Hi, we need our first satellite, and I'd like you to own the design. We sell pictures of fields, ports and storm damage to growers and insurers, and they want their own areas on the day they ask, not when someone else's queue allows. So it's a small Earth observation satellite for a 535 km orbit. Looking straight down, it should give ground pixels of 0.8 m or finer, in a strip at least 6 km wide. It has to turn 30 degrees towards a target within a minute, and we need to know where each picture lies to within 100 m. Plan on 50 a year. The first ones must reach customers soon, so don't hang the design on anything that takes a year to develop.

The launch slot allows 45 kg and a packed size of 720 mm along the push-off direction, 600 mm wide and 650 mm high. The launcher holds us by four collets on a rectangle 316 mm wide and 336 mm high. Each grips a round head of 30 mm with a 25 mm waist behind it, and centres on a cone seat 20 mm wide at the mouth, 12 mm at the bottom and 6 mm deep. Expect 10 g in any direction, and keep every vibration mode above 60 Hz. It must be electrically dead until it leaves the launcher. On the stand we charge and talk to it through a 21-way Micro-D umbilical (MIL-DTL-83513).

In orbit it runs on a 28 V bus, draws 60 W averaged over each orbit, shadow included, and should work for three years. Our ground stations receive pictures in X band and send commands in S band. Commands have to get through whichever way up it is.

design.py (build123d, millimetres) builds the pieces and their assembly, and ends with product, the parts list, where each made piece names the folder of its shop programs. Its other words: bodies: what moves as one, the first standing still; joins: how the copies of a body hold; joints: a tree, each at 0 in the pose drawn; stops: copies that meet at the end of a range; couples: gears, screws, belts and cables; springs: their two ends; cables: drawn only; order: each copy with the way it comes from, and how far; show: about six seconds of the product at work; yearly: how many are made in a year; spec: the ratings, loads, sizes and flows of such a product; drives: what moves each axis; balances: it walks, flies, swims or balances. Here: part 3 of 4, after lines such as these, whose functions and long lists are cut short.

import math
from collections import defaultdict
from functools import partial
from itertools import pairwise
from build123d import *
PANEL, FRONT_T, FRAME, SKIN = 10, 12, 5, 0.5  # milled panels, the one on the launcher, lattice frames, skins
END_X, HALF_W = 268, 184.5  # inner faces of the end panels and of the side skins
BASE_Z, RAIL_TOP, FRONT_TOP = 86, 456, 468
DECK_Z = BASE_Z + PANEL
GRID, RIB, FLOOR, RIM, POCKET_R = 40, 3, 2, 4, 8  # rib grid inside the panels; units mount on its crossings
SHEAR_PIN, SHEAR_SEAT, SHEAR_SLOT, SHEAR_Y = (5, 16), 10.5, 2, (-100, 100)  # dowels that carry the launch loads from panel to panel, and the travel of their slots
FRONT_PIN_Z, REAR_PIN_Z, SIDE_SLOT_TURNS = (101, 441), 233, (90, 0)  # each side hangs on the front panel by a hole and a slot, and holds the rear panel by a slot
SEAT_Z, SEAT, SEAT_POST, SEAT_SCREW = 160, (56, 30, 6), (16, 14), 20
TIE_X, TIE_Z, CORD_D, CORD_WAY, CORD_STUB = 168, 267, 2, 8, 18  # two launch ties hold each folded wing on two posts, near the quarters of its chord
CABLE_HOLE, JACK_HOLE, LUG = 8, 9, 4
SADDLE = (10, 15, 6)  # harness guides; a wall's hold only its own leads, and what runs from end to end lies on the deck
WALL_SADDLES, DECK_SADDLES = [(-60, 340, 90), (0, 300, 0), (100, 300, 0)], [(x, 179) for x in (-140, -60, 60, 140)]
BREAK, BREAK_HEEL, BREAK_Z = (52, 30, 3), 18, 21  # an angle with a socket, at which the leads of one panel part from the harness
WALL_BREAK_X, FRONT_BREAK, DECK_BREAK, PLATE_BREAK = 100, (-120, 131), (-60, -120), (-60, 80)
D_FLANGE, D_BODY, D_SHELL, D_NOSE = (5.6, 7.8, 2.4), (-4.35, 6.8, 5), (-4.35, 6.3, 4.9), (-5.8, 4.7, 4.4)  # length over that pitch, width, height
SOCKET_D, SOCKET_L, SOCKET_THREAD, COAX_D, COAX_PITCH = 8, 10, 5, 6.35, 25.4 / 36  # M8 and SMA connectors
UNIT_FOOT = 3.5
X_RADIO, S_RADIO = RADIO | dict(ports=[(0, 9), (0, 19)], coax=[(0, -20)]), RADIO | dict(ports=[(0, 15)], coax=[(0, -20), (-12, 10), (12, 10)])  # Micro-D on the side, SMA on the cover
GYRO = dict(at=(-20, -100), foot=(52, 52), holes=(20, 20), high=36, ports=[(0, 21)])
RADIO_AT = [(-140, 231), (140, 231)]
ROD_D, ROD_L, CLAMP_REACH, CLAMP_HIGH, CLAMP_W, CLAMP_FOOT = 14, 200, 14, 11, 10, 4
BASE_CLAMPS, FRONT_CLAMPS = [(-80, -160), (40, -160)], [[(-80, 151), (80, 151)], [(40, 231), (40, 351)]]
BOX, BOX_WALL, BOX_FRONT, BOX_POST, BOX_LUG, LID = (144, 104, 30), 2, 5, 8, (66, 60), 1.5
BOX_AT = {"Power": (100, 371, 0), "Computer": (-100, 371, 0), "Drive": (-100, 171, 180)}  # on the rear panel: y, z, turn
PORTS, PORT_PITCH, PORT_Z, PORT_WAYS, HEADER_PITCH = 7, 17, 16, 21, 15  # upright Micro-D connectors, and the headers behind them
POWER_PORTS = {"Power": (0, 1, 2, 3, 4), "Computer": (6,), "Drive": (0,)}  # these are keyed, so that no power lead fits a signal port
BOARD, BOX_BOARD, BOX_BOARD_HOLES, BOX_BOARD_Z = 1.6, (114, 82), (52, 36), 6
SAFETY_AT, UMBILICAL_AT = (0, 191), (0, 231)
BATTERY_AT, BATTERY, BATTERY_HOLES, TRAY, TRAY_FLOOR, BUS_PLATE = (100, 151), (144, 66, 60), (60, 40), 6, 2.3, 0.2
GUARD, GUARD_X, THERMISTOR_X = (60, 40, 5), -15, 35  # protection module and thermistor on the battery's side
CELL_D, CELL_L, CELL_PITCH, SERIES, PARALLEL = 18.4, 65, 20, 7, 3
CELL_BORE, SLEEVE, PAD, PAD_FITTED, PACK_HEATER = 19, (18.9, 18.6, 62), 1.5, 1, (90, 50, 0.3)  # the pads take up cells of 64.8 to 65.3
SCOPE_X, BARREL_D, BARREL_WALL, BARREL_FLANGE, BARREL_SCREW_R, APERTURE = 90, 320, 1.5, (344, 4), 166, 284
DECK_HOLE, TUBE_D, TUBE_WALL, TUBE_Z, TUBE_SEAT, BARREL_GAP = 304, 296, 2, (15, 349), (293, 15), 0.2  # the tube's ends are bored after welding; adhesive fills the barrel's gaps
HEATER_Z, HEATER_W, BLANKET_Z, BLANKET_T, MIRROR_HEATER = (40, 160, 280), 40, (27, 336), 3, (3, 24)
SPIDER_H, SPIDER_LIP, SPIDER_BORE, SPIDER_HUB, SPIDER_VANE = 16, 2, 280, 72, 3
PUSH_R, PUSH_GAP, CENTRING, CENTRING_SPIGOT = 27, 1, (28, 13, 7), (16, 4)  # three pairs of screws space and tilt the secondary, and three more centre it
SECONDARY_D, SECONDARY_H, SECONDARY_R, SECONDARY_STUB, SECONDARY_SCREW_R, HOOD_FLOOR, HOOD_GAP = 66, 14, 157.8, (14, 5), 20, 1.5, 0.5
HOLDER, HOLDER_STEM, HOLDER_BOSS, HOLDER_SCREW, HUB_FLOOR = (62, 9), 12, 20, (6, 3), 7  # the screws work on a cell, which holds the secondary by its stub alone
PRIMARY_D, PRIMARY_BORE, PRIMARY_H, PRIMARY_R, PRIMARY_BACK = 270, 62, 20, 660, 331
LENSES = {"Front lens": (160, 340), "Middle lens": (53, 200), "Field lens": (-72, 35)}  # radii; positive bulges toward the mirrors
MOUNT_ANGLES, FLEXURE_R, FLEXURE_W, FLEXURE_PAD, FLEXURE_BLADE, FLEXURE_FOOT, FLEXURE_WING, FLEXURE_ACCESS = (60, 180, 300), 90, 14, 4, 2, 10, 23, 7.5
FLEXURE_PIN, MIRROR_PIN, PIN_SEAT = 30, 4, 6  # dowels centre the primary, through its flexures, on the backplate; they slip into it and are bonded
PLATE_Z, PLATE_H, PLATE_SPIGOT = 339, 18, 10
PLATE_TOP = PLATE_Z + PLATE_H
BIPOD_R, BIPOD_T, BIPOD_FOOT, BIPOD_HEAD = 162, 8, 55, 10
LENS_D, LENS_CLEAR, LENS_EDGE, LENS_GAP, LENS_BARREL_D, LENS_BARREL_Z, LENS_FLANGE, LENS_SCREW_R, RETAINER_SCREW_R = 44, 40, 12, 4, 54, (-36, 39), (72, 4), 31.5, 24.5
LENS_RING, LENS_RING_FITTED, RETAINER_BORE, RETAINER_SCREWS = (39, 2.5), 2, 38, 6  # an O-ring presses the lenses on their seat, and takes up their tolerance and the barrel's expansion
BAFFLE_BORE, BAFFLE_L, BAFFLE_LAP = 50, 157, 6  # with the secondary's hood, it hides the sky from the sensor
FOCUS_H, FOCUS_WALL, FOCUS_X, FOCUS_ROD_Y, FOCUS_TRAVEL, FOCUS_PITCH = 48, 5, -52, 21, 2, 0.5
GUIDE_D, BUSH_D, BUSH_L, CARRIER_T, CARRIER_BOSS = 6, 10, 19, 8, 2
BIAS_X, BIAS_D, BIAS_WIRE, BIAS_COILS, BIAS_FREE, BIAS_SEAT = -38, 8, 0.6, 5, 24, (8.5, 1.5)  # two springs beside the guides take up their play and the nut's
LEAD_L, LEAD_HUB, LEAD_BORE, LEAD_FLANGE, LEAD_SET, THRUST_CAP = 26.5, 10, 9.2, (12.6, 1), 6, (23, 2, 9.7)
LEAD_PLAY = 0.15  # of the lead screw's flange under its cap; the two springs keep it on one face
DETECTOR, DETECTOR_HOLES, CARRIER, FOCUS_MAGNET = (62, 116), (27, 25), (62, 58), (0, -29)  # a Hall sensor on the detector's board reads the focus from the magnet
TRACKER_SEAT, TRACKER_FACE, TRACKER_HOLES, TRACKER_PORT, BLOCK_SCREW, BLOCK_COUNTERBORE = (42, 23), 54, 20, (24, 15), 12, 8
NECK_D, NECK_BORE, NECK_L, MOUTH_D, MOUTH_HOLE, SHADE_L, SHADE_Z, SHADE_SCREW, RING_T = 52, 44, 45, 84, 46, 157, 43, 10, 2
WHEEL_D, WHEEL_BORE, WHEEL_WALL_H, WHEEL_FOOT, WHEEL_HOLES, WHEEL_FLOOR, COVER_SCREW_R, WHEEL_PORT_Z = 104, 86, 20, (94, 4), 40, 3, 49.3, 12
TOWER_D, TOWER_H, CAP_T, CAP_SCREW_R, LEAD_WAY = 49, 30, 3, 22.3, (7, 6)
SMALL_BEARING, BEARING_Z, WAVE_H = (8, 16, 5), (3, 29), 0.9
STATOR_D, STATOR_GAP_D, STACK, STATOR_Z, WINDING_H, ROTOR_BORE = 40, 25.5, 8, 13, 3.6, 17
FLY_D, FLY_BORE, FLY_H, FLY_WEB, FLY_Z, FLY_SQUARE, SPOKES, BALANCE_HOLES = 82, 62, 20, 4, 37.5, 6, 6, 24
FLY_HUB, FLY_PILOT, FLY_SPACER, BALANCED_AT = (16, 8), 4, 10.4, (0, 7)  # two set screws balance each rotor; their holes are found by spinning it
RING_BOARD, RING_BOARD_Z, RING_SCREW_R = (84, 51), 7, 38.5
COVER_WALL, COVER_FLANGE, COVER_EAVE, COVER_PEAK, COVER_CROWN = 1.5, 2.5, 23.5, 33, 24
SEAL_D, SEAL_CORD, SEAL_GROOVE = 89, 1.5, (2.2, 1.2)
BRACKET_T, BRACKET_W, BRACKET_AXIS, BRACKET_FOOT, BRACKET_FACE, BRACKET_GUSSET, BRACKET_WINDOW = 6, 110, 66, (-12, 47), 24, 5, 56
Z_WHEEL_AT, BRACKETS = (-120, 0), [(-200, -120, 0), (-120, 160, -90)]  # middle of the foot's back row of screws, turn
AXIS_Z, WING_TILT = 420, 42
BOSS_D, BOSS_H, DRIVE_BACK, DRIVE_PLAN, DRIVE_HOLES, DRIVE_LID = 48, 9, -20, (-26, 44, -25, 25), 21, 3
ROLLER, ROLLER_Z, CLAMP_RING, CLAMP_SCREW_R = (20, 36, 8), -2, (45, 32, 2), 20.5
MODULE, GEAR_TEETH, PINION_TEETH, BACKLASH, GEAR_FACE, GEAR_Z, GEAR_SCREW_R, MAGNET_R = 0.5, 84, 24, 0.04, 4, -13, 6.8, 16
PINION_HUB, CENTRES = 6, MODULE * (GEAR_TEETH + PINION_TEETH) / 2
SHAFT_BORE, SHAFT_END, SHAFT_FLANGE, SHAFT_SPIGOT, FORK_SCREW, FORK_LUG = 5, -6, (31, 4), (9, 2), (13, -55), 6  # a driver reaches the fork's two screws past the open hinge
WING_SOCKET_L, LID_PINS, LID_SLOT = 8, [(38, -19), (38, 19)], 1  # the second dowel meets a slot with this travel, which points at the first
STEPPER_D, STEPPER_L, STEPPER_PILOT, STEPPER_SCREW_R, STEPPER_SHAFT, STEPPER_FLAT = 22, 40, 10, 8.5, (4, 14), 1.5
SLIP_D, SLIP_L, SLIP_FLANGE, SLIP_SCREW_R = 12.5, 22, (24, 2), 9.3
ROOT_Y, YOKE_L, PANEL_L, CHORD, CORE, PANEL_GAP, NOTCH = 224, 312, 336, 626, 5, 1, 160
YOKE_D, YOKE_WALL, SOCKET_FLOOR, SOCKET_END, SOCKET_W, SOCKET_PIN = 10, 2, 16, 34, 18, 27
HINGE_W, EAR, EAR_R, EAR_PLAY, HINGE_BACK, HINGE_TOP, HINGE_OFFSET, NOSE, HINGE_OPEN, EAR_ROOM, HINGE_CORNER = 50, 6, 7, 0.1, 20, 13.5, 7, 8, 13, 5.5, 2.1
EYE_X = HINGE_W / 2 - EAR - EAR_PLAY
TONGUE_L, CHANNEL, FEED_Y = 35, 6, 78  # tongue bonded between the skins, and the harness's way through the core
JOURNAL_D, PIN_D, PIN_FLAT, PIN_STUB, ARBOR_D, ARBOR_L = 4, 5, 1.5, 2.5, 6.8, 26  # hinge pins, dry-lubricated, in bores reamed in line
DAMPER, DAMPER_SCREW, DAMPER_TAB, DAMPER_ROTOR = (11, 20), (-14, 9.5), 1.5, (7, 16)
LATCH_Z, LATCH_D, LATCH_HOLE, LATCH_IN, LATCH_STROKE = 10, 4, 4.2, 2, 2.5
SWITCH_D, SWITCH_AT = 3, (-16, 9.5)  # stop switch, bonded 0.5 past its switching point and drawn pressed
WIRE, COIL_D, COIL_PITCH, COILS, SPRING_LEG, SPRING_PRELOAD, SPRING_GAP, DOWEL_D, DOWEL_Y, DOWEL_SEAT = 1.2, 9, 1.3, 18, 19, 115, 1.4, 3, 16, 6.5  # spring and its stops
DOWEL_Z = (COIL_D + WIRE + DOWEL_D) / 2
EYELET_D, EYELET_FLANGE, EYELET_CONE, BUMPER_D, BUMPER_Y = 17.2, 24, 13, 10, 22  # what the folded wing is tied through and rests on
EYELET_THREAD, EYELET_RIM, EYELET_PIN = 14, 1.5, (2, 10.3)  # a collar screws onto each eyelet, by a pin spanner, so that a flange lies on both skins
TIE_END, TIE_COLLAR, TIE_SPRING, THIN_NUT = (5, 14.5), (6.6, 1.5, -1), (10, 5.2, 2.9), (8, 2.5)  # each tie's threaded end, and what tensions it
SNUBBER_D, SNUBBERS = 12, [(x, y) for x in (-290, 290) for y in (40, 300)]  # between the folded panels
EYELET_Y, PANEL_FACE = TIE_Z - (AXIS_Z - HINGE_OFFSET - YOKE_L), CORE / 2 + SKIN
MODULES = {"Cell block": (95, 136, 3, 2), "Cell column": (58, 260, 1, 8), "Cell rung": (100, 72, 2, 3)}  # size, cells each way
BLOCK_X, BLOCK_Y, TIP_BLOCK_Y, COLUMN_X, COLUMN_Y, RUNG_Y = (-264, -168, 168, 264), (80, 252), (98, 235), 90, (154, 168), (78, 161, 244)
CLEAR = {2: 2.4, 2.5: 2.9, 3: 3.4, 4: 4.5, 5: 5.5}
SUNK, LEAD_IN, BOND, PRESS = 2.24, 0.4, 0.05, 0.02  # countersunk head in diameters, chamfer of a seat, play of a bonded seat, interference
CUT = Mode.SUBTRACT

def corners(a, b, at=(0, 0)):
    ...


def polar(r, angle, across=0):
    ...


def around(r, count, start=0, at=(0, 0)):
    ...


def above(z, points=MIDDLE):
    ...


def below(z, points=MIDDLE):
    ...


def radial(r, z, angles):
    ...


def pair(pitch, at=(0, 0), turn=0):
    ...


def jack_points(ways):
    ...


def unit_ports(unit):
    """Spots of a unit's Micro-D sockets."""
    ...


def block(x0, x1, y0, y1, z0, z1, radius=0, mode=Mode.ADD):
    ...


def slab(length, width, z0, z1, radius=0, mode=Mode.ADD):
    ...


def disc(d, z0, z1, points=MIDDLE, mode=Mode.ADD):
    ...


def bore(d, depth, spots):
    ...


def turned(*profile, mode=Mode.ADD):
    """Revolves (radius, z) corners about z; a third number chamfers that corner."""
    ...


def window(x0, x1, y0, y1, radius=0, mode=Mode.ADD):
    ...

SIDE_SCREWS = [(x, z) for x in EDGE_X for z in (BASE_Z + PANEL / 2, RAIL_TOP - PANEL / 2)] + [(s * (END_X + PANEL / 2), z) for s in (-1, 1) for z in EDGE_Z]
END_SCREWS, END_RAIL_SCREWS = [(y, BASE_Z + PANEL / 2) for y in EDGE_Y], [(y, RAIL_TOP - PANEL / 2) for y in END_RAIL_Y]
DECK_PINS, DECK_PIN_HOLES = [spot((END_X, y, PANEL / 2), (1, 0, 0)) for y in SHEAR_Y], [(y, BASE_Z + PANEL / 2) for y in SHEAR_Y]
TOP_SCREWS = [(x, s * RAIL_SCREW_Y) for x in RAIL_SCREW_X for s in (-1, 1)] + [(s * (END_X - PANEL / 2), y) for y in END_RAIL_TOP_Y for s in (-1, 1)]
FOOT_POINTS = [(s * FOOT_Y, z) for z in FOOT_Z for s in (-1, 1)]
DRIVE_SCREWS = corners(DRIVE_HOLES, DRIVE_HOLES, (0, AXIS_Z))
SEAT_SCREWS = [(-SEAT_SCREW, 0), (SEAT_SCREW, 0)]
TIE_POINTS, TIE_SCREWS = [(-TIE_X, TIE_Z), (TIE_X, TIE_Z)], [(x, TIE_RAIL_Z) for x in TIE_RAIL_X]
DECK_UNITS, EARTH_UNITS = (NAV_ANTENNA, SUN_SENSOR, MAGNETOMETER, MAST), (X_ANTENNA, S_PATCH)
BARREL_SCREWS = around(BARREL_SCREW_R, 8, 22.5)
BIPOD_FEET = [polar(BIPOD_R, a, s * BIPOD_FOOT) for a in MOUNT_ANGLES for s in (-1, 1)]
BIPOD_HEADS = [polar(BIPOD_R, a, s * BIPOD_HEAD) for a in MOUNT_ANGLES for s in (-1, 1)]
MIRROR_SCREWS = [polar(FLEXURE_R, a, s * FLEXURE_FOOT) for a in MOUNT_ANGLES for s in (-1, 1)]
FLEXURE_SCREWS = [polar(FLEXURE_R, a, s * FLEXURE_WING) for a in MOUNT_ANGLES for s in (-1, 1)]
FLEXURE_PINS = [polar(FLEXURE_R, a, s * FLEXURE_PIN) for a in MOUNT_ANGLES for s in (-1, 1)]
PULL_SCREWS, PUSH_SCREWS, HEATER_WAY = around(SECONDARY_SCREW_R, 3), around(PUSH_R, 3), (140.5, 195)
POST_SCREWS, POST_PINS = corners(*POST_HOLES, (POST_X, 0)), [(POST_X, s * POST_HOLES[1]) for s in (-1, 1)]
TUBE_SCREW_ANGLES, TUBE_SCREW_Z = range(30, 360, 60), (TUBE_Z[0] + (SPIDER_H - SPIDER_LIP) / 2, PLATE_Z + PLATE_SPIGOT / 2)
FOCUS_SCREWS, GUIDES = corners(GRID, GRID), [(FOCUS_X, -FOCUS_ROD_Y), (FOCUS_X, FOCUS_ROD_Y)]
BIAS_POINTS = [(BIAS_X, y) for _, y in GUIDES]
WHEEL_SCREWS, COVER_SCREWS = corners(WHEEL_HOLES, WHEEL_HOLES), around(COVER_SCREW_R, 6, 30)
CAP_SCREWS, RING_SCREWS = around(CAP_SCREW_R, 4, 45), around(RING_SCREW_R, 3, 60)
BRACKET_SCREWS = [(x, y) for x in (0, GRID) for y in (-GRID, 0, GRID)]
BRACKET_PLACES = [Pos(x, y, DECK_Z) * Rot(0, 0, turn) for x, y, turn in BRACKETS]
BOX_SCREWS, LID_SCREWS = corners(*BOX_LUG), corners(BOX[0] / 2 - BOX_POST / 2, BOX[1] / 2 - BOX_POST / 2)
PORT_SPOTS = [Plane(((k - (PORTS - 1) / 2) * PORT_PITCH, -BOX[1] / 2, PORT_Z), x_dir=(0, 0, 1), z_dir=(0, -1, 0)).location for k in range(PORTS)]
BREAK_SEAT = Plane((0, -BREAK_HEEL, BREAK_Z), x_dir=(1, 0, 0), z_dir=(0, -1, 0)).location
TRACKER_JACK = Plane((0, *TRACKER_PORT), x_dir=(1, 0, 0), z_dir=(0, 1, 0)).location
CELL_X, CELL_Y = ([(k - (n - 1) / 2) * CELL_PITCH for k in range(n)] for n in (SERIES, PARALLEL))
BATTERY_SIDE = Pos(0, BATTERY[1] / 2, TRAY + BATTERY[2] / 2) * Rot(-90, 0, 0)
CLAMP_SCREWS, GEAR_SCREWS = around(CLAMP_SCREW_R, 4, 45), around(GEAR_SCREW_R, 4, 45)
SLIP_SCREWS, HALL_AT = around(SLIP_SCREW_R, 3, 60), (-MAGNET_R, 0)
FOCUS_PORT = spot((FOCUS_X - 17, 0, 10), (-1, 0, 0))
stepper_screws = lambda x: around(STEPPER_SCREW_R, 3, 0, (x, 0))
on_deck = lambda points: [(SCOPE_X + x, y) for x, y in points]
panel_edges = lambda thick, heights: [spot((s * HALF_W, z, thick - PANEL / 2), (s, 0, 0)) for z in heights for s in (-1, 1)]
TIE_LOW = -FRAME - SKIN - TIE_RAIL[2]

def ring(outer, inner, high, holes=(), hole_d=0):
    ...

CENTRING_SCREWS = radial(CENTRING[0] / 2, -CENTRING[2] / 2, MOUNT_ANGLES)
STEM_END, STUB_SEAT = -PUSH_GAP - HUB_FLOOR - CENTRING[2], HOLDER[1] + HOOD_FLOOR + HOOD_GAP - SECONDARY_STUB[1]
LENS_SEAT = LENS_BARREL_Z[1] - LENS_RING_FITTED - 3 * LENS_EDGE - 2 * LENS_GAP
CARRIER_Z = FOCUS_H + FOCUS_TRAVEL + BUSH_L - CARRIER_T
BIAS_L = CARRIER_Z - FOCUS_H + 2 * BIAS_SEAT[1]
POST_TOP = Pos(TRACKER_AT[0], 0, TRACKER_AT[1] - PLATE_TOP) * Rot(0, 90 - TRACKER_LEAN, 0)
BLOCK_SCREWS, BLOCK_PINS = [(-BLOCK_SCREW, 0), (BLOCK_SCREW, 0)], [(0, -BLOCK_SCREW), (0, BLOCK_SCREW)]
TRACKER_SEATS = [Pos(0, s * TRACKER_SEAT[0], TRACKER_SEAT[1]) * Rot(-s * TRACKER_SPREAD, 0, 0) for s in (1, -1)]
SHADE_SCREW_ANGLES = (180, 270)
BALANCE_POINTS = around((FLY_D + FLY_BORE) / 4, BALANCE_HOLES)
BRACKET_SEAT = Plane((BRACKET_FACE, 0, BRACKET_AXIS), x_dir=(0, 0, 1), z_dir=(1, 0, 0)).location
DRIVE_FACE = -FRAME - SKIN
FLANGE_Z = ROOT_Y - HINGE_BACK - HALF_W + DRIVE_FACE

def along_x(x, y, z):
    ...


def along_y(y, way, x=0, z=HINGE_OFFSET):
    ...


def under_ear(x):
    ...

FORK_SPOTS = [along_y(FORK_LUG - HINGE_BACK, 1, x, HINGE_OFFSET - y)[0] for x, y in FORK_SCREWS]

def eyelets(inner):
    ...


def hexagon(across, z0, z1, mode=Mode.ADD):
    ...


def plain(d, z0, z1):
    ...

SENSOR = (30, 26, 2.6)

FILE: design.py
def make_image_sensor():
    with BuildPart() as sensor:
        slab(*SENSOR[:2], 0, SENSOR[2], 0.5)
        slab(SENSOR[0] - 6, SENSOR[1] - 6, SENSOR[2] - 0.4, SENSOR[2], mode=CUT)
    return sensor.part


def make_stepper_case():
    with BuildPart() as case:
        turned((0, -STEPPER_L), (STEPPER_D / 2, -STEPPER_L, 1), (STEPPER_D / 2, -22), (STEPPER_D / 2 - 0.5, -21.5), (STEPPER_D / 2, -21), (STEPPER_D / 2, 0), (STEPPER_PILOT / 2, 0), (STEPPER_PILOT / 2, 2, 0.3), (0, 2))
        bore(STEPPER_SHAFT[0] + 0.04, 10, above(2))
        bore(2, 4, above(0, stepper_screws(0)))
    return case.part


def make_stepper_shaft():
    d, long = STEPPER_SHAFT
    with BuildPart() as shaft:
        turned((0, -7.9), (d / 2 - 0.01, -7.9), (d / 2 - 0.01, long, 0.3), (0, long))
        block(STEPPER_FLAT, d, -d, d, 4, long, mode=CUT)
    return shaft.part


def make_slip_ring():
    """Its flange lies on z = 0, and its body below."""
    with BuildPart() as case:
        disc(SLIP_D, -SLIP_L, DRIVE_LID)
        disc(SLIP_FLANGE[0], -SLIP_FLANGE[1], 0)
        disc(CLEAR[2], -SLIP_FLANGE[1], 0, SLIP_SCREWS, CUT)
        bore(CHANNEL, 15, above(DRIVE_LID))
    return case.part


def make_slip_ring_rotor():
    return plain(CHANNEL - 0.06, DRIVE_LID - 14.9, DRIVE_LID + SHAFT_END - 0.5 - DRIVE_BACK)


def make_roller_ring(outer):
    (inside, outside, wide), p, h = ROLLER, 13.85, 2.1
    with BuildPart() as part:
        if outer:
            turned((p + 0.25, 0), (outside / 2, 0, 0.4), (outside / 2, wide, 0.4), (p + 0.25, wide), (p + 0.25, wide / 2 + h), (p + 0.25 + h, wide / 2), (p + 0.25, wide / 2 - h))
        else:
            turned((inside / 2, 0, 0.4), (p - 0.25, 0), (p - 0.25, wide / 2 - h), (p, wide / 2 - h), (p + h, wide / 2), (p, wide / 2 + h), (p - 0.25, wide / 2 + h), (p - 0.25, wide), (inside / 2, wide, 0.4))
    return part.part


def make_ball_ring(outer):
    inside, outside, wide = SMALL_BEARING
    track = lambda r: [(r, 0), (r, wide / 2 - 1), (r + 1, wide / 2), (r, wide / 2 + 1), (r, wide)]
    with BuildPart() as part:
        turned(*track(5.4), (outside / 2, wide, 0.3), (outside / 2, 0, 0.3)) if outer else turned(*track(5.3), (inside / 2, wide), (inside / 2, 0))
    return part.part


def make_wave_washer():
    crest = lambda r: Edge.make_spline([(*polar(r, a), (WAVE_H - 0.2) / 2 * (1 + math.cos(math.radians(3 * a)))) for a in range(0, 360, 10)], periodic=True)
    with BuildPart() as washer:
        extrude(Face.make_surface_from_curves(crest(6.4), crest(7.8)), amount=0.2, dir=(0, 0, 1))
    return washer.part


def make_stator():
    with BuildPart() as stator:
        add(ring(STATOR_D, STATOR_GAP_D, STACK))
        with Locations((0, 0, STACK / 2)):
            with PolarLocations(STATOR_GAP_D / 2, 12):
                Box(2.4, 1.2, STACK, mode=CUT)
    return stator.part


def make_windings():
    """End windings, with the Hall sensors' board on the upper ones."""
    outer, inner = STATOR_D / 2 - 1.5, STATOR_GAP_D / 2 + 1.3
    with BuildPart() as coils:
        turned((inner, 0), (inner, -WINDING_H, 1), (outer, -WINDING_H, 1), (outer, 0))
        turned((inner, STACK), (outer, STACK), (outer, STACK + WINDING_H + 1.2), (inner, STACK + WINDING_H + 1.2))
    return coils.part


def make_rotor():
    outer = STATOR_GAP_D / 2 - 0.4
    with BuildPart() as rotor:
        turned((ROTOR_BORE / 2, -2), (outer, -2), (outer, STACK + 2), (ROTOR_BORE / 2, STACK + 2))
        with Locations((0, 0, STACK / 2)):
            with PolarLocations(outer, 14):
                Box(4, 0.5, STACK + 4, mode=CUT)
    return rotor.part


def o_ring(d, cord):
    with BuildPart() as seal:
        Torus((d + cord) / 2, cord / 2)
    return seal.part


def make_latch_body():
    """Spring plunger, M6; z = 0 is the fork's outer face."""
    with BuildPart() as body:
        disc(6, 0.2 - EAR, 0)
        hexagon(7, 0, 12)
        disc(LATCH_D, -EAR, 4, mode=CUT)
        disc(2.54, 4, 12, mode=CUT)
    return body.part


def make_latch_pin():
    r, tip = LATCH_D / 2 - 0.02, -EAR - EAR_PLAY - LATCH_IN
    with BuildPart() as pin:
        turned((0, tip), (r, tip, 0.3), (r, 4 - LATCH_STROKE), (1.25, 4 - LATCH_STROKE), (1.25, 12), (3, 12), (2.5, 17), (3.5, 18), (3.5, 21, 0.5), (0, 21))
    return pin.part


def band_heater(d, wide):
    return ring(d + 0.7, d + 0.1, wide)


def make_blanket():
    """The heaters' leads leave through its seam."""
    with BuildPart() as blanket:
        add(ring(TUBE_D + 0.8 + 2 * BLANKET_T, TUBE_D + 0.8, BLANKET_Z[1] - BLANKET_Z[0]))
        block(-TUBE_D, 0, -2, 2, 0, BLANKET_Z[1], mode=CUT)
    return blanket.part


def cable_bush(hole, long, lip):
    """Lines a cable hole; its flange lies on z = 0."""
    r = hole / 2
    with BuildPart() as bush:
        turned((r - lip, -long), (r - BOND, -long, 0.3), (r - BOND, 0), (r + 1.25 * lip, 0), (r + 1.25 * lip, lip), (r - lip, lip, lip / 2))
    return bush.part


def make_light_seal():
    """A grommet that closes round the focus motor's lead."""
    r, way = CABLE_HOLE / 2, 1.3
    with BuildPart() as seal:
        turned((way, -3), (r - BOND, -3, 0.3), (r - BOND, 0), (r + 1.5, 0), (r + 1.5, 1.5), (way, 1.5))
    return seal.part

def make_cable_saddle():
    long, high, wide = SADDLE
    with BuildPart() as saddle:
        with BuildSketch(Plane.YZ):
            window(-long / 2, long / 2, 0, high, 1)
            window(1 - long / 2, long / 2 - 1, 1.5, high - 1, 0.5, CUT)
        extrude(amount=wide / 2, both=True)
    return saddle.part


# Where each copy lies, and the order in which they go together
places, bodies, joins = defaultdict(list), {"bus": []}, []
joints, stops, couples, springs, drives, cables = [], [], [], [], [], []
PLUGS, BREAKS = {}, {}
HERE = [Location()]
X, Y, Z = (1, 0, 0), (0, 1, 0), (0, 0, 1)
SCREW_KINDS = {"Cap screw": "ISO4762", "Countersunk screw": "ISO10642", "Button screw": "ISO7380", "Set screw": "ISO4026"}


def point(frame, *at):
    return [round(v, 3) for v in (frame * Pos(*at)).position]


def heading(frame, way=Z):
    return [round(v, 6) + 0 for v in (frame * Pos(*way)).position - frame.position]


def back(way):
    return tuple(-v for v in way)


class Bench:
    """What is put together in one place; spots and ways are given in its frame."""

    def __init__(self, name, frame=Location(), body="bus"):
        self.name, self.frame, self.body, self.steps = name, frame, body, []

    def lay(self, piece, at, body=None):
        places[piece].append(self.frame * at)
        bodies.setdefault(body or self.body, []).append(copy := f"{piece}-{len(places[piece])}")
        return copy

    def step(self, copies, way, travel):
        self.steps.append({"put": copies, "from": heading(self.frame, way), "travel": travel} if self.steps else {"put": copies})
        return copies

    def put(self, piece, spots=HERE, way=Z, travel=40, body=None):
        return self.step([self.lay(piece, at, body) for at in spots], way, travel)

    def unit(self, parts, at, way=Z, travel=40):
        """The parts of one bought unit, as (piece, body)."""
        return self.step([self.lay(piece, at, body) for piece, body in parts], way, travel)

    def fix(self, piece, spots, body=None):
        """Screws and pins, each from its head's side."""
        ways, length = defaultdict(list), float(piece.split("x")[-1])
        for at in spots:
            ways[tuple(heading(at))].append(at)
        return [copy for way, some in ways.items() for copy in self.put(piece, some, way, length + 4, body)]

    def take(self, other, way=Z, travel=100):
        self.steps += [{"group": other.name, "steps": other.steps}, {"put": ["@" + other.name], "from": heading(self.frame, way), "travel": travel}]


def join(how, copies, *others):
    joins.extend([a, b, how] for a in copies for b in others)


def joint(name, kind, on, moves, frame, way=Z, **more):
    joints.append({"name": name, "type": kind, "on": on, "moves": moves, "at": point(frame, 0, 0, 0), "axis": heading(frame, way), **more})


def connect(bench, at, kind, plug="plug"):
    """A Micro-D socket on its two jack posts, and what closes it."""
    bench.put(kind + " socket", [at], heading(at), 12)
    bench.put("Jack post", [at * s for s in above(D_FLANGE[2], jack_points(PORT_WAYS))], heading(at), 10)
    if plug:
        bench.put(f"{kind} plug" if plug == "plug" else plug, [at], heading(at), 10)


def harness_break(bench, name, at):
    """All leads of one panel end in its socket; the harness is plugged on once the panel is in place."""
    bench.put("Harness bracket", [at], heading(at), 20)
    bench.fix("Cap screw M3x8", [at * s for s in above(BREAK[2], pair(GRID))])
    connect(bench, at * BREAK_SEAT, "Power", None)
    BREAKS[name] = bench.frame * at * BREAK_SEAT


def mount(bench, piece, unit, at, *turns):
    """A unit and its plugs, the angled ones turned as given."""
    bench.put(piece, [at], heading(at))
    bench.fix("Cap screw M3x8", [at * s for s in above(UNIT_FOOT, corners(*unit["holes"]))])
    jacks = [("Coax plug", s) for s in above(unit.get("high"), unit.get("coax", ()))]
    if "jack" in unit:
        jacks.append(("Coax plug" if unit["jack"][0] == COAX_D else "Plug", below(-unit["jack"][1])[0]))
    plugs = [("Unit plug", at * s) for s in unit_ports(unit)] + [(kind, at * s * Rot(0, 0, turn)) for (kind, s), turn in zip(jacks, turns, strict=True)]
    for kind, plug in plugs:
        bench.put(kind, [plug], heading(plug), 10)
    PLUGS[piece] = [bench.frame * plug for _, plug in plugs]


def magnet_rod(bench, points, z, turn):
    clamps = [Pos(x, y, z) * Rot(0, 0, turn) for x, y in points]
    middle = Pos((clamps[0].position + clamps[1].position) / 2) * Rot(0, 0, turn) * Pos(CLAMP_REACH, 0, CLAMP_HIGH) * Rot(-90, 0, 0)
    rod = Bench(f"rod {len(places['Magnetic rod']) + 1}", bench.frame)
    core = rod.put("Magnetic rod", [middle])
    for at in clamps:
        join("glue", rod.put("Rod clamp", [at], tuple((at.position - (clamps[0].position + clamps[1].position) / 2).normalized()), 60), *core)
    bench.take(rod, travel=40)
    bench.fix("Cap screw M3x8", [at * Pos(0, 0, CLAMP_FOOT) for at in clamps])
    return bench.frame * middle


def reaction_wheel(name, frame):
    bench, rotor, (port,) = Bench(name, frame), name, radial(WHEEL_D / 2 - 1, WHEEL_PORT_Z, [0])
    base, = bench.put("Wheel base")
    bench.put("Wheel board", above(RING_BOARD_Z))
    bench.fix("Cap screw M2x5", above(RING_BOARD_Z + BOARD, RING_SCREWS))
    bench.put("Socket", [port], X, 12)  # its lead is plugged in while the board lies open
    bench.put("Plug", [plug := Plane(port.position, x_dir=WHEEL_PLUGS[name], z_dir=X).location], X, 10)
    PLUGS[name] = [frame * plug]
    stator, _ = bench.unit([("Wheel stator", "bus"), ("Wheel windings", "bus")], Pos(0, 0, STATOR_Z))
    spindle, bearing = Bench(name + " spindle", frame, rotor), [("Wheel bearing outer ring", "bus"), ("Wheel bearing inner ring", rotor)]
    shaft, = spindle.put("Wheel shaft")
    magnets, = spindle.put("Wheel rotor", above(STATOR_Z))
    low, high = (spindle.unit(bearing, Pos(0, 0, z), way, 20) for z, way in zip(BEARING_Z, (back(Z), Z)))  # pressed on by their inner rings
    bench.take(spindle, travel=50)
    bench.put("Wave washer", above(BEARING_Z[1] + SMALL_BEARING[2]), travel=20)
    bench.put("Wheel cap", above(TOWER_H), travel=25)
    bench.fix("Cap screw M2x8", above(TOWER_H + CAP_T, CAP_SCREWS))
    bench.put("Wheel spacer", above(BEARING_Z[1] + SMALL_BEARING[2]), travel=20, body=rotor)
    bench.put("Flywheel", above(FLY_Z), body=rotor)
    bench.put("Flywheel nut", above(FLY_Z + FLY_HUB[1]), travel=8, body=rotor)
    bench.fix("Set screw M3x3", above(FLY_Z + FLY_WEB, [BALANCE_POINTS[k] for k in BALANCED_AT]), rotor)
    bench.put("Wheel seal", above(WHEEL_WALL_H - SEAL_GROOVE[1] / 2))
    bench.put("Wheel cover", above(WHEEL_WALL_H))
    bench.fix("Cap screw M2.5x8", above(WHEEL_WALL_H + COVER_FLANGE, COVER_SCREWS))
    join("glue", [stator, low[0]], base)
    join("glue", [magnets], shaft)
    join("press", [low[1], high[1]], shaft)
    joint(name, "hinge", "bus", rotor, frame)
    drives.append({"joint": name, "by": [stator, magnets], "rated": 0.025, "peak": 0.05, "speed": 30000})
    return bench


def avionics_unit(name, frame):
    bench = Bench(name + " unit", frame)
    bench.put("Avionics box")
    bench.put(name + " board", above(BOX_BOARD_Z))
    bench.fix("Cap screw M3x6", above(BOX_BOARD_Z + BOARD, corners(*BOX_BOARD_HOLES)))
    for k, at in enumerate(PORT_SPOTS):
        connect(bench, at, "Power" if k in POWER_PORTS[name] else "Signal")
    bench.put("Box lid", above(BOX[2]), travel=10)
    bench.fix("Cap screw M3x8", above(BOX[2] + LID, LID_SCREWS))
    return bench


def battery(frame):
    """Seven columns of three cells, each the other way up from the last; the plates join them in series."""
    bench, low = Bench("battery", frame), TRAY_FLOOR + PAD_FITTED + BUS_PLATE
    high, columns = low + CELL_L, []
    spreader, = bench.put("Battery block", above(TRAY))
    for k, points in enumerate([(x, y) for y in CELL_Y] for x in CELL_X):
        sleeves = bench.put("Cell sleeve", above((low + high - SLEEVE[2]) / 2, points), travel=70)
        columns.append(bench.put("Battery cell", above(low, points) if k % 2 == 0 else below(high, points), travel=70))
        for sleeve, cell in zip(sleeves, columns[k]):
            join("glue", [sleeve], cell, spreader)
    for z, way, first, end in ((low - BUS_PLATE, back(Z), 1, 0), (high, Z, 0, SERIES - 1)):  # the plates are resistance-welded to the cells, across their slots
        for k in range(first, SERIES - 1, 2):
            join("weld", bench.put("Bus plate", [Pos(CELL_X[k] + CELL_PITCH / 2, 0, z)], way, 10), *columns[k], *columns[k + 1])
        join("weld", bench.put("End plate", [Pos(CELL_X[end], 0, z)], way, 10), *columns[end])
    for piece, x in (("Battery protection", GUARD_X), ("Battery thermistor", THERMISTOR_X)):
        join("glue", bench.put(piece, [BATTERY_SIDE * Pos(x, 0, 0)], Y, 10), spreader)
    join("glue", bench.put("Battery heater", [Rot(0, 0, 180) * BATTERY_SIDE], back(Y), 10), spreader)
    for at, way in ((Location(), back(Z)), (Pos(0, 0, 2 * TRAY + BATTERY[2]) * Rot(0, 180, 0), Z)):
        pad = bench.put("Battery pad", [at * Pos(0, 0, TRAY_FLOOR + PAD_FITTED - PAD)], way, 10)
        join("glue", pad, *bench.put("Battery tray", [at], way, 10))
    return bench


SCOPE = Pos(SCOPE_X, 0, 0)
FOCUS = SCOPE * Pos(0, 0, PLATE_TOP)


def focus_unit():
    bench, axis = Bench("focus unit", FOCUS), Pos(FOCUS_X, 0, FOCUS_H - FOCUS_WALL)
    housing, = bench.put("Focus housing")
    join("glue", bench.put("Light seal", [FOCUS_PORT], back(X), 10), housing)
    join("glue", bench.put("Index magnet", above(FOCUS_H - 2, [FOCUS_MAGNET]), travel=10), housing)
    motor, hub = bench.unit([("Stepper", "bus"), ("Stepper shaft", "focus screw")], axis, back(Z), 60), Pos(FOCUS_X, 0, FOCUS_H + LEAD_PLAY / 2)
    lead, = bench.put("Lead screw", [hub], travel=15, body="focus screw")
    bench.put("Thrust cap", [Pos(FOCUS_X, 0, FOCUS_H)], travel=30)
    bench.fix("Cap screw M2x10", above(FOCUS_H + THRUST_CAP[1], stepper_screws(FOCUS_X)))
    bench.fix("Set screw M3x4", [hub * radial(STEPPER_FLAT + 4, LEAD_SET, [0])[0]], "focus screw")
    for at in above(FOCUS_H - BIAS_SEAT[1], BIAS_POINTS):
        spring, = bench.put("Focus spring", [at], travel=10)
        springs.append({"copy": spring, "from": ["bus", point(FOCUS * at, 0, 0, 0)], "to": ["focus carrier", point(FOCUS * at, 0, 0, BIAS_L)]})
    slide = Bench("detector", FOCUS * Pos(0, 0, CARRIER_Z), "focus carrier")
    carrier, = slide.put("Focus carrier")
    bushes = slide.put("Guide bush", above(CARRIER_T - BUSH_L, GUIDES), travel=25)
    nut, = slide.put("Lead nut", [Pos(FOCUS_X, 0, 0)], travel=15)
    board = slide.put("Detector board", below(-CARRIER_BOSS), back(Z), 10)
    join("solder", slide.put("Image sensor", below(-CARRIER_BOSS - BOARD), back(Z), 10), *board)
    join("glue", slide.put("Sensor shroud", below(-CARRIER_BOSS - BOARD), back(Z), 10), *board)
    slide.fix("Cap screw M2.5x8", below(-CARRIER_BOSS - BOARD, corners(*DETECTOR_HOLES)))
    join("glue", [*bushes, nut], carrier)  # cured on the rods and the screw, which line them up
    bench.take(slide, travel=30)
    rods = bench.put("Guide rod", above(FOCUS_H, GUIDES))
    joint("focus", "slide", "bus", "focus carrier", FOCUS * Pos(FOCUS_X, 0, CARRIER_Z), range=[-FOCUS_TRAVEL, FOCUS_TRAVEL])
    joint("focus screw", "hinge", "bus", "focus screw", FOCUS * axis)
    couples.append({"follows": "focus screw", "drive": "focus", "ratio": -360 / FOCUS_PITCH, "between": [lead, nut]})
    stops.extend([{"joint": "focus", "at": -FOCUS_TRAVEL, "between": [bushes[0], housing]}, {"joint": "focus", "at": FOCUS_TRAVEL, "between": [bushes[0], rods[0]]}])
    drives.append({"joint": "focus", "by": motor, "rated": 100, "peak": 200, "speed": 0.02})
    return bench


TRACKERS = [FOCUS * POST_TOP * seat * Rot(0, 0, turn) for seat, turn in zip(TRACKER_SEATS, (0, -90))]


def telescope():
    bench, top = Bench("telescope", SCOPE), Pos(0, 0, PLATE_TOP)
    plate, = bench.put("Backplate", above(PLATE_Z))
    join("press", bench.put("Dowel 3x10", above(PLATE_TOP - PIN_SEAT, FLEXURE_PINS + POST_PINS), travel=12), plate)
    join("glue", bench.put("Cable bush", above(PLATE_TOP, [polar(*HEATER_WAY)]), travel=10), plate)
    post, = bench.put("Tracker post", [top])
    bench.fix("Countersunk screw M4x25", below(PLATE_Z, POST_SCREWS))
    pins = []
    for a in MOUNT_ANGLES:
        flexure = Bench(f"flexure {a}", SCOPE * Rot(0, 0, a) * Pos(FLEXURE_R, 0, PRIMARY_BACK))
        blade = flexure.put("Mirror flexure")
        pins += flexure.put("Dowel 3x10", [Pos(MIRROR_PIN, 0, -PIN_SEAT)], back(Z), 12)
        join("press", pins[-1:], *blade)
        bench.take(flexure, travel=45)
    bench.fix("Cap screw M4x12", above(PLATE_TOP + FLEXURE_PAD, FLEXURE_SCREWS))
    primary = Bench("primary", SCOPE * below(PRIMARY_BACK)[0])
    mirror, = primary.put("Primary mirror")
    join("glue", pins, mirror)
    join("glue", primary.put("Mirror heater", above(MIRROR_HEATER[0]), back(Z), 30), mirror)
    bench.take(primary, back(Z), 40)
    bench.put("Cap screw M4x12", above(PRIMARY_BACK + FLEXURE_PAD, MIRROR_SCREWS), travel=45)
    corrector = Bench("corrector", FOCUS)
    barrel, = corrector.put("Lens barrel")
    for k, lens in enumerate(LENSES):
        corrector.put(lens, above(LENS_SEAT + k * (LENS_EDGE + LENS_GAP)))
        if k < 2:
            corrector.put("Lens spacer", above(LENS_SEAT + LENS_EDGE + k * (LENS_EDGE + LENS_GAP)))
    corrector.put("Lens ring", above(LENS_BARREL_Z[1] - LENS_RING_FITTED / 2), travel=10)
    corrector.put("Lens retainer", above(LENS_BARREL_Z[1]), travel=10)
    corrector.fix("Cap screw M2x6", above(LENS_BARREL_Z[1] + LID, around(RETAINER_SCREW_R, RETAINER_SCREWS)))
    bench.take(corrector, travel=45)
    bench.fix("Cap screw M3x10", above(PLATE_TOP + LENS_FLANGE[1], around(LENS_SCREW_R, 4)))
    join("glue", bench.put("Primary baffle", below(PLATE_TOP + LENS_BARREL_Z[0] + BAFFLE_LAP), back(Z)), barrel)
    bench.take(focus_unit(), travel=30)
    bench.fix("Cap screw M4x12", above(PLATE_TOP + LUG, FOCUS_SCREWS))
    mount(bench, "Gyro", GYRO, Pos(*GYRO["at"], PLATE_TOP) * Rot(0, 0, 90))
    harness_break(bench, "telescope", Pos(*PLATE_BREAK, PLATE_TOP) * Rot(0, 0, 180))
    join("press", bench.put("Dowel 3x10", [top * POST_TOP * s for s in above(-PIN_SEAT, BLOCK_PINS)], heading(POST_TOP), 12), post)
    bench.put("Tracker block", [top * POST_TOP], heading(POST_TOP))
    bench.put("Cap screw M4x16", [top * POST_TOP * s for s in above(8, BLOCK_SCREWS)], heading(POST_TOP), 55)
    for at in TRACKERS:
        mount(bench, "Tracker camera", dict(holes=(TRACKER_HOLES, TRACKER_HOLES)), SCOPE.inverse() * at)
        bench.put("Unit plug", [plug := SCOPE.inverse() * at * TRACKER_JACK], heading(plug), 10)
    tube = Bench("tube", SCOPE)
    shell, = tube.put("Camera tube", above(TUBE_Z[0]))
    heaters = [tube.put("Heater", above(z), back(Z), z + HEATER_W)[0] for z in reversed(HEATER_Z)]
    join("glue", heaters, shell, *tube.put("Blanket", above(BLANKET_Z[0]), back(Z), BLANKET_Z[1]))
    front = Bench("secondary", SCOPE * Pos(0, 0, TUBE_Z[0] - SPIDER_LIP))
    spider, = front.put("Spider")
    join("glue", front.put("Centring ring", way=back(Z), travel=10), spider)
    front.fix("Set screw M4x8", below(0, PUSH_SCREWS))
    holder = Bench("secondary cell", front.frame * Pos(0, 0, HUB_FLOOR + PUSH_GAP))
    cell, = holder.put("Secondary cell")
    join("glue", holder.put("Secondary hood", above(HOLDER[1]), travel=10) + holder.put("Secondary mirror", above(STUB_SEAT + SECONDARY_STUB[1]), travel=50), cell)
    holder.fix("Cap screw M3x25", below(STEM_END + HOLDER_SCREW[1]))  # only snug: it backs up the bond
    front.take(holder, travel=40)
    front.fix("Cap screw M3x16", below(0, PULL_SCREWS))
    front.fix("Set screw M3x8", CENTRING_SCREWS)  # all nine are set from the open mouth against an interferometer, and then staked
    tube.take(front, back(Z), 70)
    tube.fix("Button screw M3x6", radial(TUBE_D / 2, TUBE_SCREW_Z[0], TUBE_SCREW_ANGLES))
    bench.take(tube, back(Z), 140)
    bench.fix("Button screw M3x6", radial(TUBE_D / 2, TUBE_SCREW_Z[1], TUBE_SCREW_ANGLES))
    join("glue", [shell], plate, spider)
    bench.put("Bipod", [Rot(0, 0, a) * Plane.YZ.offset(BIPOD_R).location * Pos(0, DECK_Z, 0) for a in MOUNT_ANGLES], back(Z), 20)
    bench.fix("Cap screw M5x16", above(PLATE_TOP, BIPOD_HEADS))
    return bench


def wing_drive(side, wall, wing):
    frame = wall * Pos(0, AXIS_Z, FRAME)
    bench, output, fast = Bench(side + " drive", frame), side + " drive shaft", side + " pinion"
    turn = frame.inverse() * wing * Pos(0, HALF_W - DRIVE_FACE, 0) * Rot(-90, 0, 0)
    angle = math.degrees(math.atan2(*heading(turn, X)[1::-1]))
    housing, = bench.put("Drive housing")
    outer, inner = bench.unit([("Output bearing outer ring", "bus"), ("Output bearing inner ring", output)], Pos(0, 0, ROLLER_Z), back(Z), 30)
    bench.put("Bearing clamp", above(ROLLER_Z - CLAMP_RING[2]), back(Z), 25)
    bench.put("Cap screw M2x6", below(ROLLER_Z - CLAMP_RING[2], CLAMP_SCREWS), back(Z), 25)
    shaft, = bench.put("Drive shaft", [turn], travel=20, body=output)
    gear, = bench.put("Drive gear", [turn], back(Z), 25, output)
    join("glue", bench.put("Index magnet", [turn * Pos(MAGNET_R, 0, GEAR_Z)], back(Z), 12, output), gear)
    bench.fix("Cap screw M2.5x12", [turn * s for s in below(GEAR_Z, GEAR_SCREWS)], output)
    join("press", bench.put("Dowel 3x10", above(DRIVE_BACK - DRIVE_LID, LID_PINS), back(Z), 12), housing)
    lid = Bench(side + " drive lid", frame * Pos(0, 0, DRIVE_BACK - DRIVE_LID))
    cover, = lid.put("Drive lid")
    spin = Pos(CENTRES, 0, 0) * Rot(0, 0, 180 / PINION_TEETH - angle * GEAR_TEETH / PINION_TEETH)
    motor = lid.step([lid.lay("Stepper", Pos(CENTRES, 0, 0)), lid.lay("Stepper shaft", spin, fast)], back(Z), 20)
    lid.fix("Cap screw M2x6", above(DRIVE_LID, stepper_screws(CENTRES)))
    pinion, = lid.put("Pinion", [spin * Pos(0, 0, DRIVE_LID + 0.5)], travel=15, body=fast)
    lid.fix("Set screw M3x4", [spin * radial(STEPPER_FLAT + 4, DRIVE_LID + 3.5, [0])[0]], fast)
    _, slip = lid.unit([("Slip ring", "bus"), ("Slip ring rotor", output)], Location(), back(Z), 20)
    lid.fix("Cap screw M2x5", below(-SLIP_FLANGE[1], SLIP_SCREWS))
    join("glue", lid.put("Hall switch", [Pos(*HALL_AT, 0)], back(Z), 15), cover)
    bench.take(lid, back(Z), 20)
    bench.fix("Cap screw M3x10", below(DRIVE_BACK - DRIVE_LID, corners(DRIVE_HOLES, DRIVE_HOLES)))
    join("glue", bench.put("Wing socket", [turn * Pos(0, 0, FLANGE_Z + SHAFT_SPIGOT[1])], travel=10, body=output), shaft)
    join("glue", [slip], gear)  # a soft staking compound, which lets go when the lid is drawn off
    joint(side + " wing drive", "hinge", "bus", output, Pos(frame.position), Y)
    joint(fast, "hinge", "bus", fast, Pos((lid.frame * spin).position), Y)
    couples.append({"follows": fast, "drive": side + " wing drive", "ratio": -GEAR_TEETH / PINION_TEETH, "between": [pinion, gear]})
    drives.append({"joint": side + " wing drive", "by": motor, "rated": 1.0, "peak": 1.6, "speed": 3})
    return bench


def side_panel(side, frame, wing):
    bench, seat, ahead = Bench(side + " side", frame), Pos(0, SEAT_Z, 0), heading(frame, X)[0]
    lattice, = bench.put("Side frame")
    skin, = bench.put("Side skin", above(-SKIN), back(Z), 10)
    join("glue", [lattice, *bench.put("Cable saddle", [Pos(x * ahead, z, -SKIN) * Rot(180, 0, turn) for x, z, turn in WALL_SADDLES], back(Z), 10)], skin)
    bench.put("Top rail", [Pos(0, RAIL_TOP - PANEL, -SKIN) * Rot(-90, 0, 0)], back(Z), 10)
    bench.fix("Countersunk screw M4x16", above(FRAME, [p for p in SIDE_SCREWS if p[1] == RAIL_TOP - PANEL / 2]))
    bench.take(wing_drive(side, frame, wing), back(Z), 30)
    bench.fix("Countersunk screw M3x12", above(FRAME, DRIVE_SCREWS))
    bench.put("Hold down seat", [seat * Pos(0, 0, FRAME)], travel=10)
    bench.fix("Countersunk screw M3x10", [seat * s for s in above(FRAME + SEAT[2], SEAT_SCREWS)])
    bench.put("Tie rail", [Pos(0, TIE_Z, FRAME + TIE_LOW)], back(Z), 10)
    bench.fix("Countersunk screw M4x16", above(FRAME, TIE_SCREWS))
    bench.put("Tie post", above(FRAME, TIE_POINTS), travel=25)
    bench.put("Release socket", above(FRAME, TIE_POINTS), back(Z), 20)
    harness_break(bench, side, below(FRAME + TIE_LOW, [(-WALL_BREAK_X * ahead, TIE_Z)])[0])
    return bench


def hinge_frames(wing):
    """Root, elbow and panel hinge. The elbow lies the other way up, so that the wing folds in a Z."""
    return [wing * Pos(0, y, 0) * Rot(0, flip, 0) * Pos(0, 0, -HINGE_OFFSET) for y, flip in ((ROOT_Y, 0), (ROOT_Y + YOKE_L, 180), (ROOT_Y + YOKE_L + PANEL_L, 0))]


def hinge_half(bench, piece, frame, way=Z, switch=False):
    at = bench.frame.inverse() * frame
    half, = bench.put(piece, [at], way, 60)
    eye = piece.endswith("eye")
    seat = at * along_x(DOWEL_SEAT - EYE_X if eye else EAR - 1 - HINGE_W / 2, DOWEL_Y if eye else -DOWEL_Y, DOWEL_Z)[0]
    join("press", bench.put("Dowel 3x40" if eye else "Dowel 3x10", [seat], heading(seat), 12), half)
    if piece == "Root fork":
        join("glue", bench.put("Wing plug", [at * along_y(SHAFT_SPIGOT[1] - HINGE_BACK, 1)[0]], heading(at, back(Y)), 10), half)
    else:
        mouth = at * along_y(HINGE_OPEN if eye else -HINGE_OPEN, -1 if eye else 1)[0]
        join("glue", bench.put("Hinge bush", [mouth], heading(mouth), 6), half)
    if switch:
        join("glue", bench.put("Stop switch", [at * along_y(-NOSE, 1, *SWITCH_AT)[0]], heading(at, Y), 14), half)
    return half


def close_hinge(bench, name, frame, on, moves, fork, eye, angle, **more):
    """Pins, spring, latch and damper go in once the eye lies in the fork."""
    right, case = (frame * Plane((HINGE_W / 2, 0, 0), x_dir=way, z_dir=X).location for way in (back(Z), Y))
    left, coil = frame * along_x(-HINGE_W / 2, 0, 0)[0], frame * Plane((-HINGE_W / 2 - SPRING_GAP, 0, 0), x_dir=Z, z_dir=back(X)).location
    set_screw = lambda x, r, body: bench.fix("Set screw M3x4", [frame * Pos(0, 0, EAR_R - r - 4) * under_ear(x)[0]], body)
    bench.put("Hinge pin", [right], heading(right), 15, moves)
    set_screw(EYE_X - EAR / 2, PIN_FLAT, moves)
    arbor = Bench(name + " spring", body=on)
    arbor.put("Spring pin", [left])
    spring, = arbor.put("Hinge spring", [coil], heading(right), 40)
    bench.take(arbor, heading(left), 15)
    set_screw((EAR - HINGE_W) / 2, PIN_D / 2 - 0.01, on)
    latch = frame * along_x(HINGE_W / 2, 0, LATCH_Z)[0]
    body, pin = bench.unit([("Latch body", on), ("Latch pin", name + " latch")], latch, heading(latch), 12)
    bench.step([bench.lay("Damper", case, on), bench.lay("Damper rotor", right, moves)], heading(right), 10)
    bench.fix("Cap screw M3x6", [case * Pos(*DAMPER_SCREW, DAMPER_TAB)], on)
    joint(name + " latch", "slide", on, name + " latch", latch, range=[0, LATCH_STROKE], holds_by=[body, pin])
    joint(name, "hinge", on, moves, frame, back(X), range=[0, angle], holds_by=[pin, eye], after={name + " latch": LATCH_STROKE, **more})
    stops.extend({"joint": name, "at": at, "between": [fork, eye]} for at in (0, angle))
    stops.extend({"joint": name + " latch", "at": at, "between": [pin, body]} for at in (0, LATCH_STROKE))
    springs.append({"copy": spring, "from": [on, point(coil, COIL_D / 2, -SPRING_LEG, 0)], "to": [moves, point(coil, COIL_D / 2, SPRING_LEG, COILS * COIL_PITCH)]})


def wing_panel(name, frame, eye_at, fork_at=None):
    bench, kind = Bench(name, frame, name), "Inner" if fork_at else "Outer"
    under, = bench.put(kind + " back skin", [Pos(0, 0, -CORE / 2) * Rot(0, 180, 0)])  # with its broken edge outward
    halves = [hinge_half(bench, piece, at) for piece, at in (("Panel eye", eye_at), ("Panel fork", fork_at)) if at]
    cores = bench.put(kind + " core", [Location(), Rot(0, 180, 0)] if fork_at else HERE, travel=20)
    skin, = bench.put(kind + " skin", above(CORE / 2), travel=20)
    join("glue", halves + cores, under, skin)
    join("glue", bench.put("Tie cone" if fork_at else "Tie cup", below(-PANEL_FACE, eyelets(fork_at)), back(Z), 10), under)
    join("glue", bench.put("Tie collar", below(-PANEL_FACE, eyelets(fork_at)), travel=10), skin)
    if not fork_at:
        join("glue", bench.put("Snubber", below(-PANEL_FACE, SNUBBERS), back(Z), 10), under)
        for piece, z, way in (("Launch tie", -PANEL_FACE, back(Z)), ("Tie spring", seat := PANEL_FACE + EYELET_RIM + TIE_SPRING[2], Z), ("Tie nut", seat + THIN_NUT[1], Z)):
            bench.put(piece, below(z, eyelets(False)), way, 20)
    blocks = [(x, y) for x in BLOCK_X for y in (TIP_BLOCK_Y if x == BLOCK_X[0] and not fork_at else BLOCK_Y)]
    for piece, points in zip(MODULES, (blocks, [(s * COLUMN_X, COLUMN_Y[not fork_at]) for s in (-1, 1)], [(0, y) for y in RUNG_Y])):
        join("glue", bench.put(piece, above(PANEL_FACE, points), travel=10), skin)
    return bench, halves

def solar_wing(side, wing):
    """Built, wired and tried on its own. For launch, a fresh release unit goes into each post, its tie is led through both eyelets as the wing folds, and a nut on disc springs
    presses them together with 325 N. In orbit the knife cuts the tie, and its stub stays in the outer panel."""
    output, yoke_name, inner_name, outer_name, out = side + " drive shaft", side + " yoke", side + " inner panel", side + " outer panel", heading(wing, Y)
    bench, (root, elbow, middle) = Bench(side + " wing", body=output), hinge_frames(wing)
    root_fork = hinge_half(bench, "Root fork", root, switch=True)
    yoke = Bench(yoke_name, wing, yoke_name)
    tube, = yoke.put("Yoke tube", [Pos(0, ROOT_Y + SOCKET_FLOOR, 0) * Rot(-90, 0, 0)])
    ends = [hinge_half(yoke, "Yoke eye", root, back(Y)), hinge_half(yoke, "Yoke fork", elbow, Y, True)]
    for end, at, y in zip(ends, (root, elbow), (SOCKET_PIN, -SOCKET_PIN)):
        seat = wing.inverse() * at * along_x(YOKE_D / 2 - YOKE_WALL + 0.1, y, HINGE_OFFSET)[0]
        join("press", yoke.put("Dowel 3x6", [seat], heading(seat), 10), end)
    join("glue", ends, tube)
    join("glue", yoke.put("Bumper", [wing.inverse() * root * Pos(0, BUMPER_Y, HINGE_TOP)], travel=10), ends[0])
    bench.take(yoke, out, 20)
    stowed = {side + " wing drive": -WING_TILT}
    close_hinge(bench, side + " root", root, output, yoke_name, root_fork, ends[0], 90, **stowed)
    inner, (elbow_eye, middle_fork) = wing_panel(inner_name, wing * Pos(0, ROOT_Y + YOKE_L, 0), elbow, middle)
    bench.take(inner, out, 20)
    close_hinge(bench, side + " elbow", elbow, yoke_name, inner_name, ends[1], elbow_eye, 180, **stowed, **{side + " root latch": LATCH_STROKE, side + " root": 90})
    outer, (middle_eye,) = wing_panel(outer_name, wing * Pos(0, ROOT_Y + YOKE_L + PANEL_L, 0), middle)
    bench.take(outer, out, 20)
    close_hinge(bench, side + " panel hinge", middle, inner_name, outer_name, middle_fork, middle_eye, 180, **stowed)
    return bench


NEAR = Plane.XZ.offset(HALF_W + SKIN).location
WALLS = {"near": NEAR, "far": Rot(0, 0, 180) * NEAR}
WINGS = {side: Pos(0, 0, AXIS_Z) * Rot(0, WING_TILT, 0) * Rot(0, 0, turn) for side, turn in (("near", 180), ("far", 0))}
REAR = Plane((-END_X - PANEL, 0, 0), x_dir=Y, z_dir=X).location
FRONT = Plane((END_X + FRONT_T, 0, 0), x_dir=back(Y), z_dir=back(X)).location
WHEELS = {"wheel x": BRACKET_PLACES[0] * BRACKET_SEAT, "wheel y": BRACKET_PLACES[1] * BRACKET_SEAT, "wheel z": Pos(*Z_WHEEL_AT, DECK_Z) * Rot(0, 0, 180)}
WHEEL_PLUGS = {"wheel x": back(Z), "wheel y": Y, "wheel z": Z}  # the way that each lead leaves
BOXES = {name: REAR * Pos(y, z, PANEL) * Rot(0, 0, turn) for name, (y, z, turn) in BOX_AT.items()}
PACK = REAR * Pos(*BATTERY_AT, PANEL)
ROOF_Z = RAIL_TOP + SKIN + FRAME

satellite = Bench("satellite")
deck, = satellite.put("Base deck", above(BASE_Z))
shear_pins = lambda bench, spots, into: [join("press", bench.put("Dowel 5x16", [at * Pos(0, 0, -SHEAR_SEAT)], heading(at), 12), into) for at in spots]
shear_pins(satellite, [Pos(0, 0, BASE_Z) * at for at in DECK_PINS], deck)
for piece, unit, turn in zip(("X band antenna", "S band patch"), EARTH_UNITS, (0, 0)):
    mount(satellite, piece, unit, below(BASE_Z, [unit["at"]])[0], turn)
for name, at in zip(WHEELS, BRACKET_PLACES):
    satellite.put("Wheel bracket", [at], travel=20)
    satellite.fix("Cap screw M4x16", [at * s for s in above(BRACKET_T, BRACKET_SCREWS)])
    satellite.take(reaction_wheel(name, WHEELS[name]), heading(at, X), 20)
    satellite.put("Cap screw M4x10", [WHEELS[name] * s for s in above(WHEEL_FOOT[1], WHEEL_SCREWS)], heading(at, X), 65)
satellite.take(reaction_wheel("wheel z", WHEELS["wheel z"]), travel=140)
satellite.fix("Cap screw M4x12", [WHEELS["wheel z"] * s for s in above(WHEEL_FOOT[1], WHEEL_SCREWS)])
RODS = [magnet_rod(satellite, BASE_CLAMPS, DECK_Z, -90)]
harness_break(satellite, "deck", Pos(*DECK_BREAK, DECK_Z))
join("glue", satellite.put("Cable saddle", above(DECK_Z, DECK_SADDLES), travel=10), deck)
satellite.take(telescope(), travel=230)
satellite.fix("Countersunk screw M5x20", below(BASE_Z, on_deck(BIPOD_FEET)))

shade = Bench("barrel", SCOPE)
shell, = shade.put("Barrel")
join("glue", shade.put("Barrel flange", above(BASE_Z - BARREL_FLANGE[1]), travel=10) + shade.put("Barrel vane", above(3), back(Z), 10), shell)
satellite.take(shade, back(Z), 90)
satellite.fix("Cap screw M3x10", below(BASE_Z - BARREL_FLANGE[1], on_deck(BARREL_SCREWS)))


def end_bench(name, frame, piece, thick, pin_heights):
    bench = Bench(name, frame)
    shear_pins(bench, panel_edges(thick, pin_heights), *bench.put(piece))
    bench.put("End rail", [Pos(0, RAIL_TOP - PANEL, thick)], travel=10)
    bench.fix("Countersunk screw M4x20", below(0, END_RAIL_SCREWS))
    return bench


rear = end_bench("rear end", REAR, "Rear panel", PANEL, [REAR_PIN_Z])
for name, at in BOXES.items():
    rear.take(avionics_unit(name, at), travel=40)
    rear.fix("Cap screw M4x12", [REAR.inverse() * at * s for s in above(LUG, BOX_SCREWS)])
rear.take(battery(PACK), travel=80)
rear.fix("Cap screw M4x80", above(PANEL + 2 * TRAY + BATTERY[2], corners(*BATTERY_HOLES, BATTERY_AT)))
connect(rear, below(0, [SAFETY_AT])[0], "Power")
connect(rear, below(0, [UMBILICAL_AT])[0], "Signal", "Socket cap")  # the umbilical is capped for flight

front = end_bench("front end", FRONT, "Front panel", FRONT_T, FRONT_PIN_Z)
for foot, at in zip(front.put("Separation foot", below(0, FOOT_POINTS), back(Z), 15), below(0, FOOT_POINTS[:2])):
    join("glue", front.put("Separation switch", [at], travel=55), foot)
mount(front, "X band transmitter", X_RADIO, Pos(*RADIO_AT[0], FRONT_T), -90)
mount(front, "S band transceiver", S_RADIO, Pos(*RADIO_AT[1], FRONT_T), -90, 90, 90)
harness_break(front, "front", Pos(*FRONT_BREAK, FRONT_T) * Rot(0, 0, -90))
RODS += [magnet_rod(front, points, FRONT_T, turn) for points, turn in zip(FRONT_CLAMPS, (-90, 0))]
for end, way in ((rear, back(X)), (front, X)):
    satellite.take(end, way)
    satellite.fix("Countersunk screw M4x20", [end.frame * s for s in below(0, END_SCREWS)])  # the rear panel's are tightened once the sides' slots have set its height
for name in ("deck", "telescope", "front"):
    satellite.put("Power plug", [BREAKS[name]], heading(BREAKS[name]), 10)

for side, wall in WALLS.items():
    satellite.take(side_panel(side, wall, WINGS[side]), heading(wall))
    satellite.fix("Countersunk screw M4x16", [wall * s for s in above(FRAME, [p for p in SIDE_SCREWS if p[1] < RAIL_TOP - PANEL])])
    satellite.put("Power plug", [BREAKS[side]], travel=10)

roof = Bench("top deck")
lattice, = roof.put("Top frame", above(RAIL_TOP + SKIN))
for piece in ("Top skin", "Bay cover"):
    join("glue", roof.put(piece, above(RAIL_TOP), back(Z), 10), lattice)
for piece, unit, turn in zip(("Navigation antenna", "Sun sensor", "Magnetometer", "S band antenna"), DECK_UNITS, (0, 180, 0, 0)):
    mount(roof, piece, unit, Pos(*unit["at"], ROOF_Z), turn)
satellite.take(roof, travel=50)
satellite.fix("Countersunk screw M3x12", above(ROOF_Z, TOP_SCREWS))
for k, at in enumerate(TRACKERS):
    hood = Bench(f"baffle {k + 1}", at * Pos(0, 0, SHADE_Z))
    cone = hood.put("Tracker baffle")
    join("glue", hood.put("Baffle ring", above(SHADE_L - RING_T), travel=10), *cone)
    satellite.take(hood, heading(at), 60)
    satellite.fix("Button screw M3x8", [hood.frame * s for s in radial(NECK_D / 2, SHADE_SCREW, SHADE_SCREW_ANGLES)])
for side, wing in WINGS.items():
    satellite.take(solar_wing(side, wing), heading(wing, Y), 10)
    satellite.fix("Cap screw M3x10", [hinge_frames(wing)[0] * at for at in FORK_SPOTS], side + " drive shaft")
    satellite.put("Release unit", [WALLS[side] * at for at in above(FRAME, TIE_POINTS)], heading(WALLS[side]), 55)
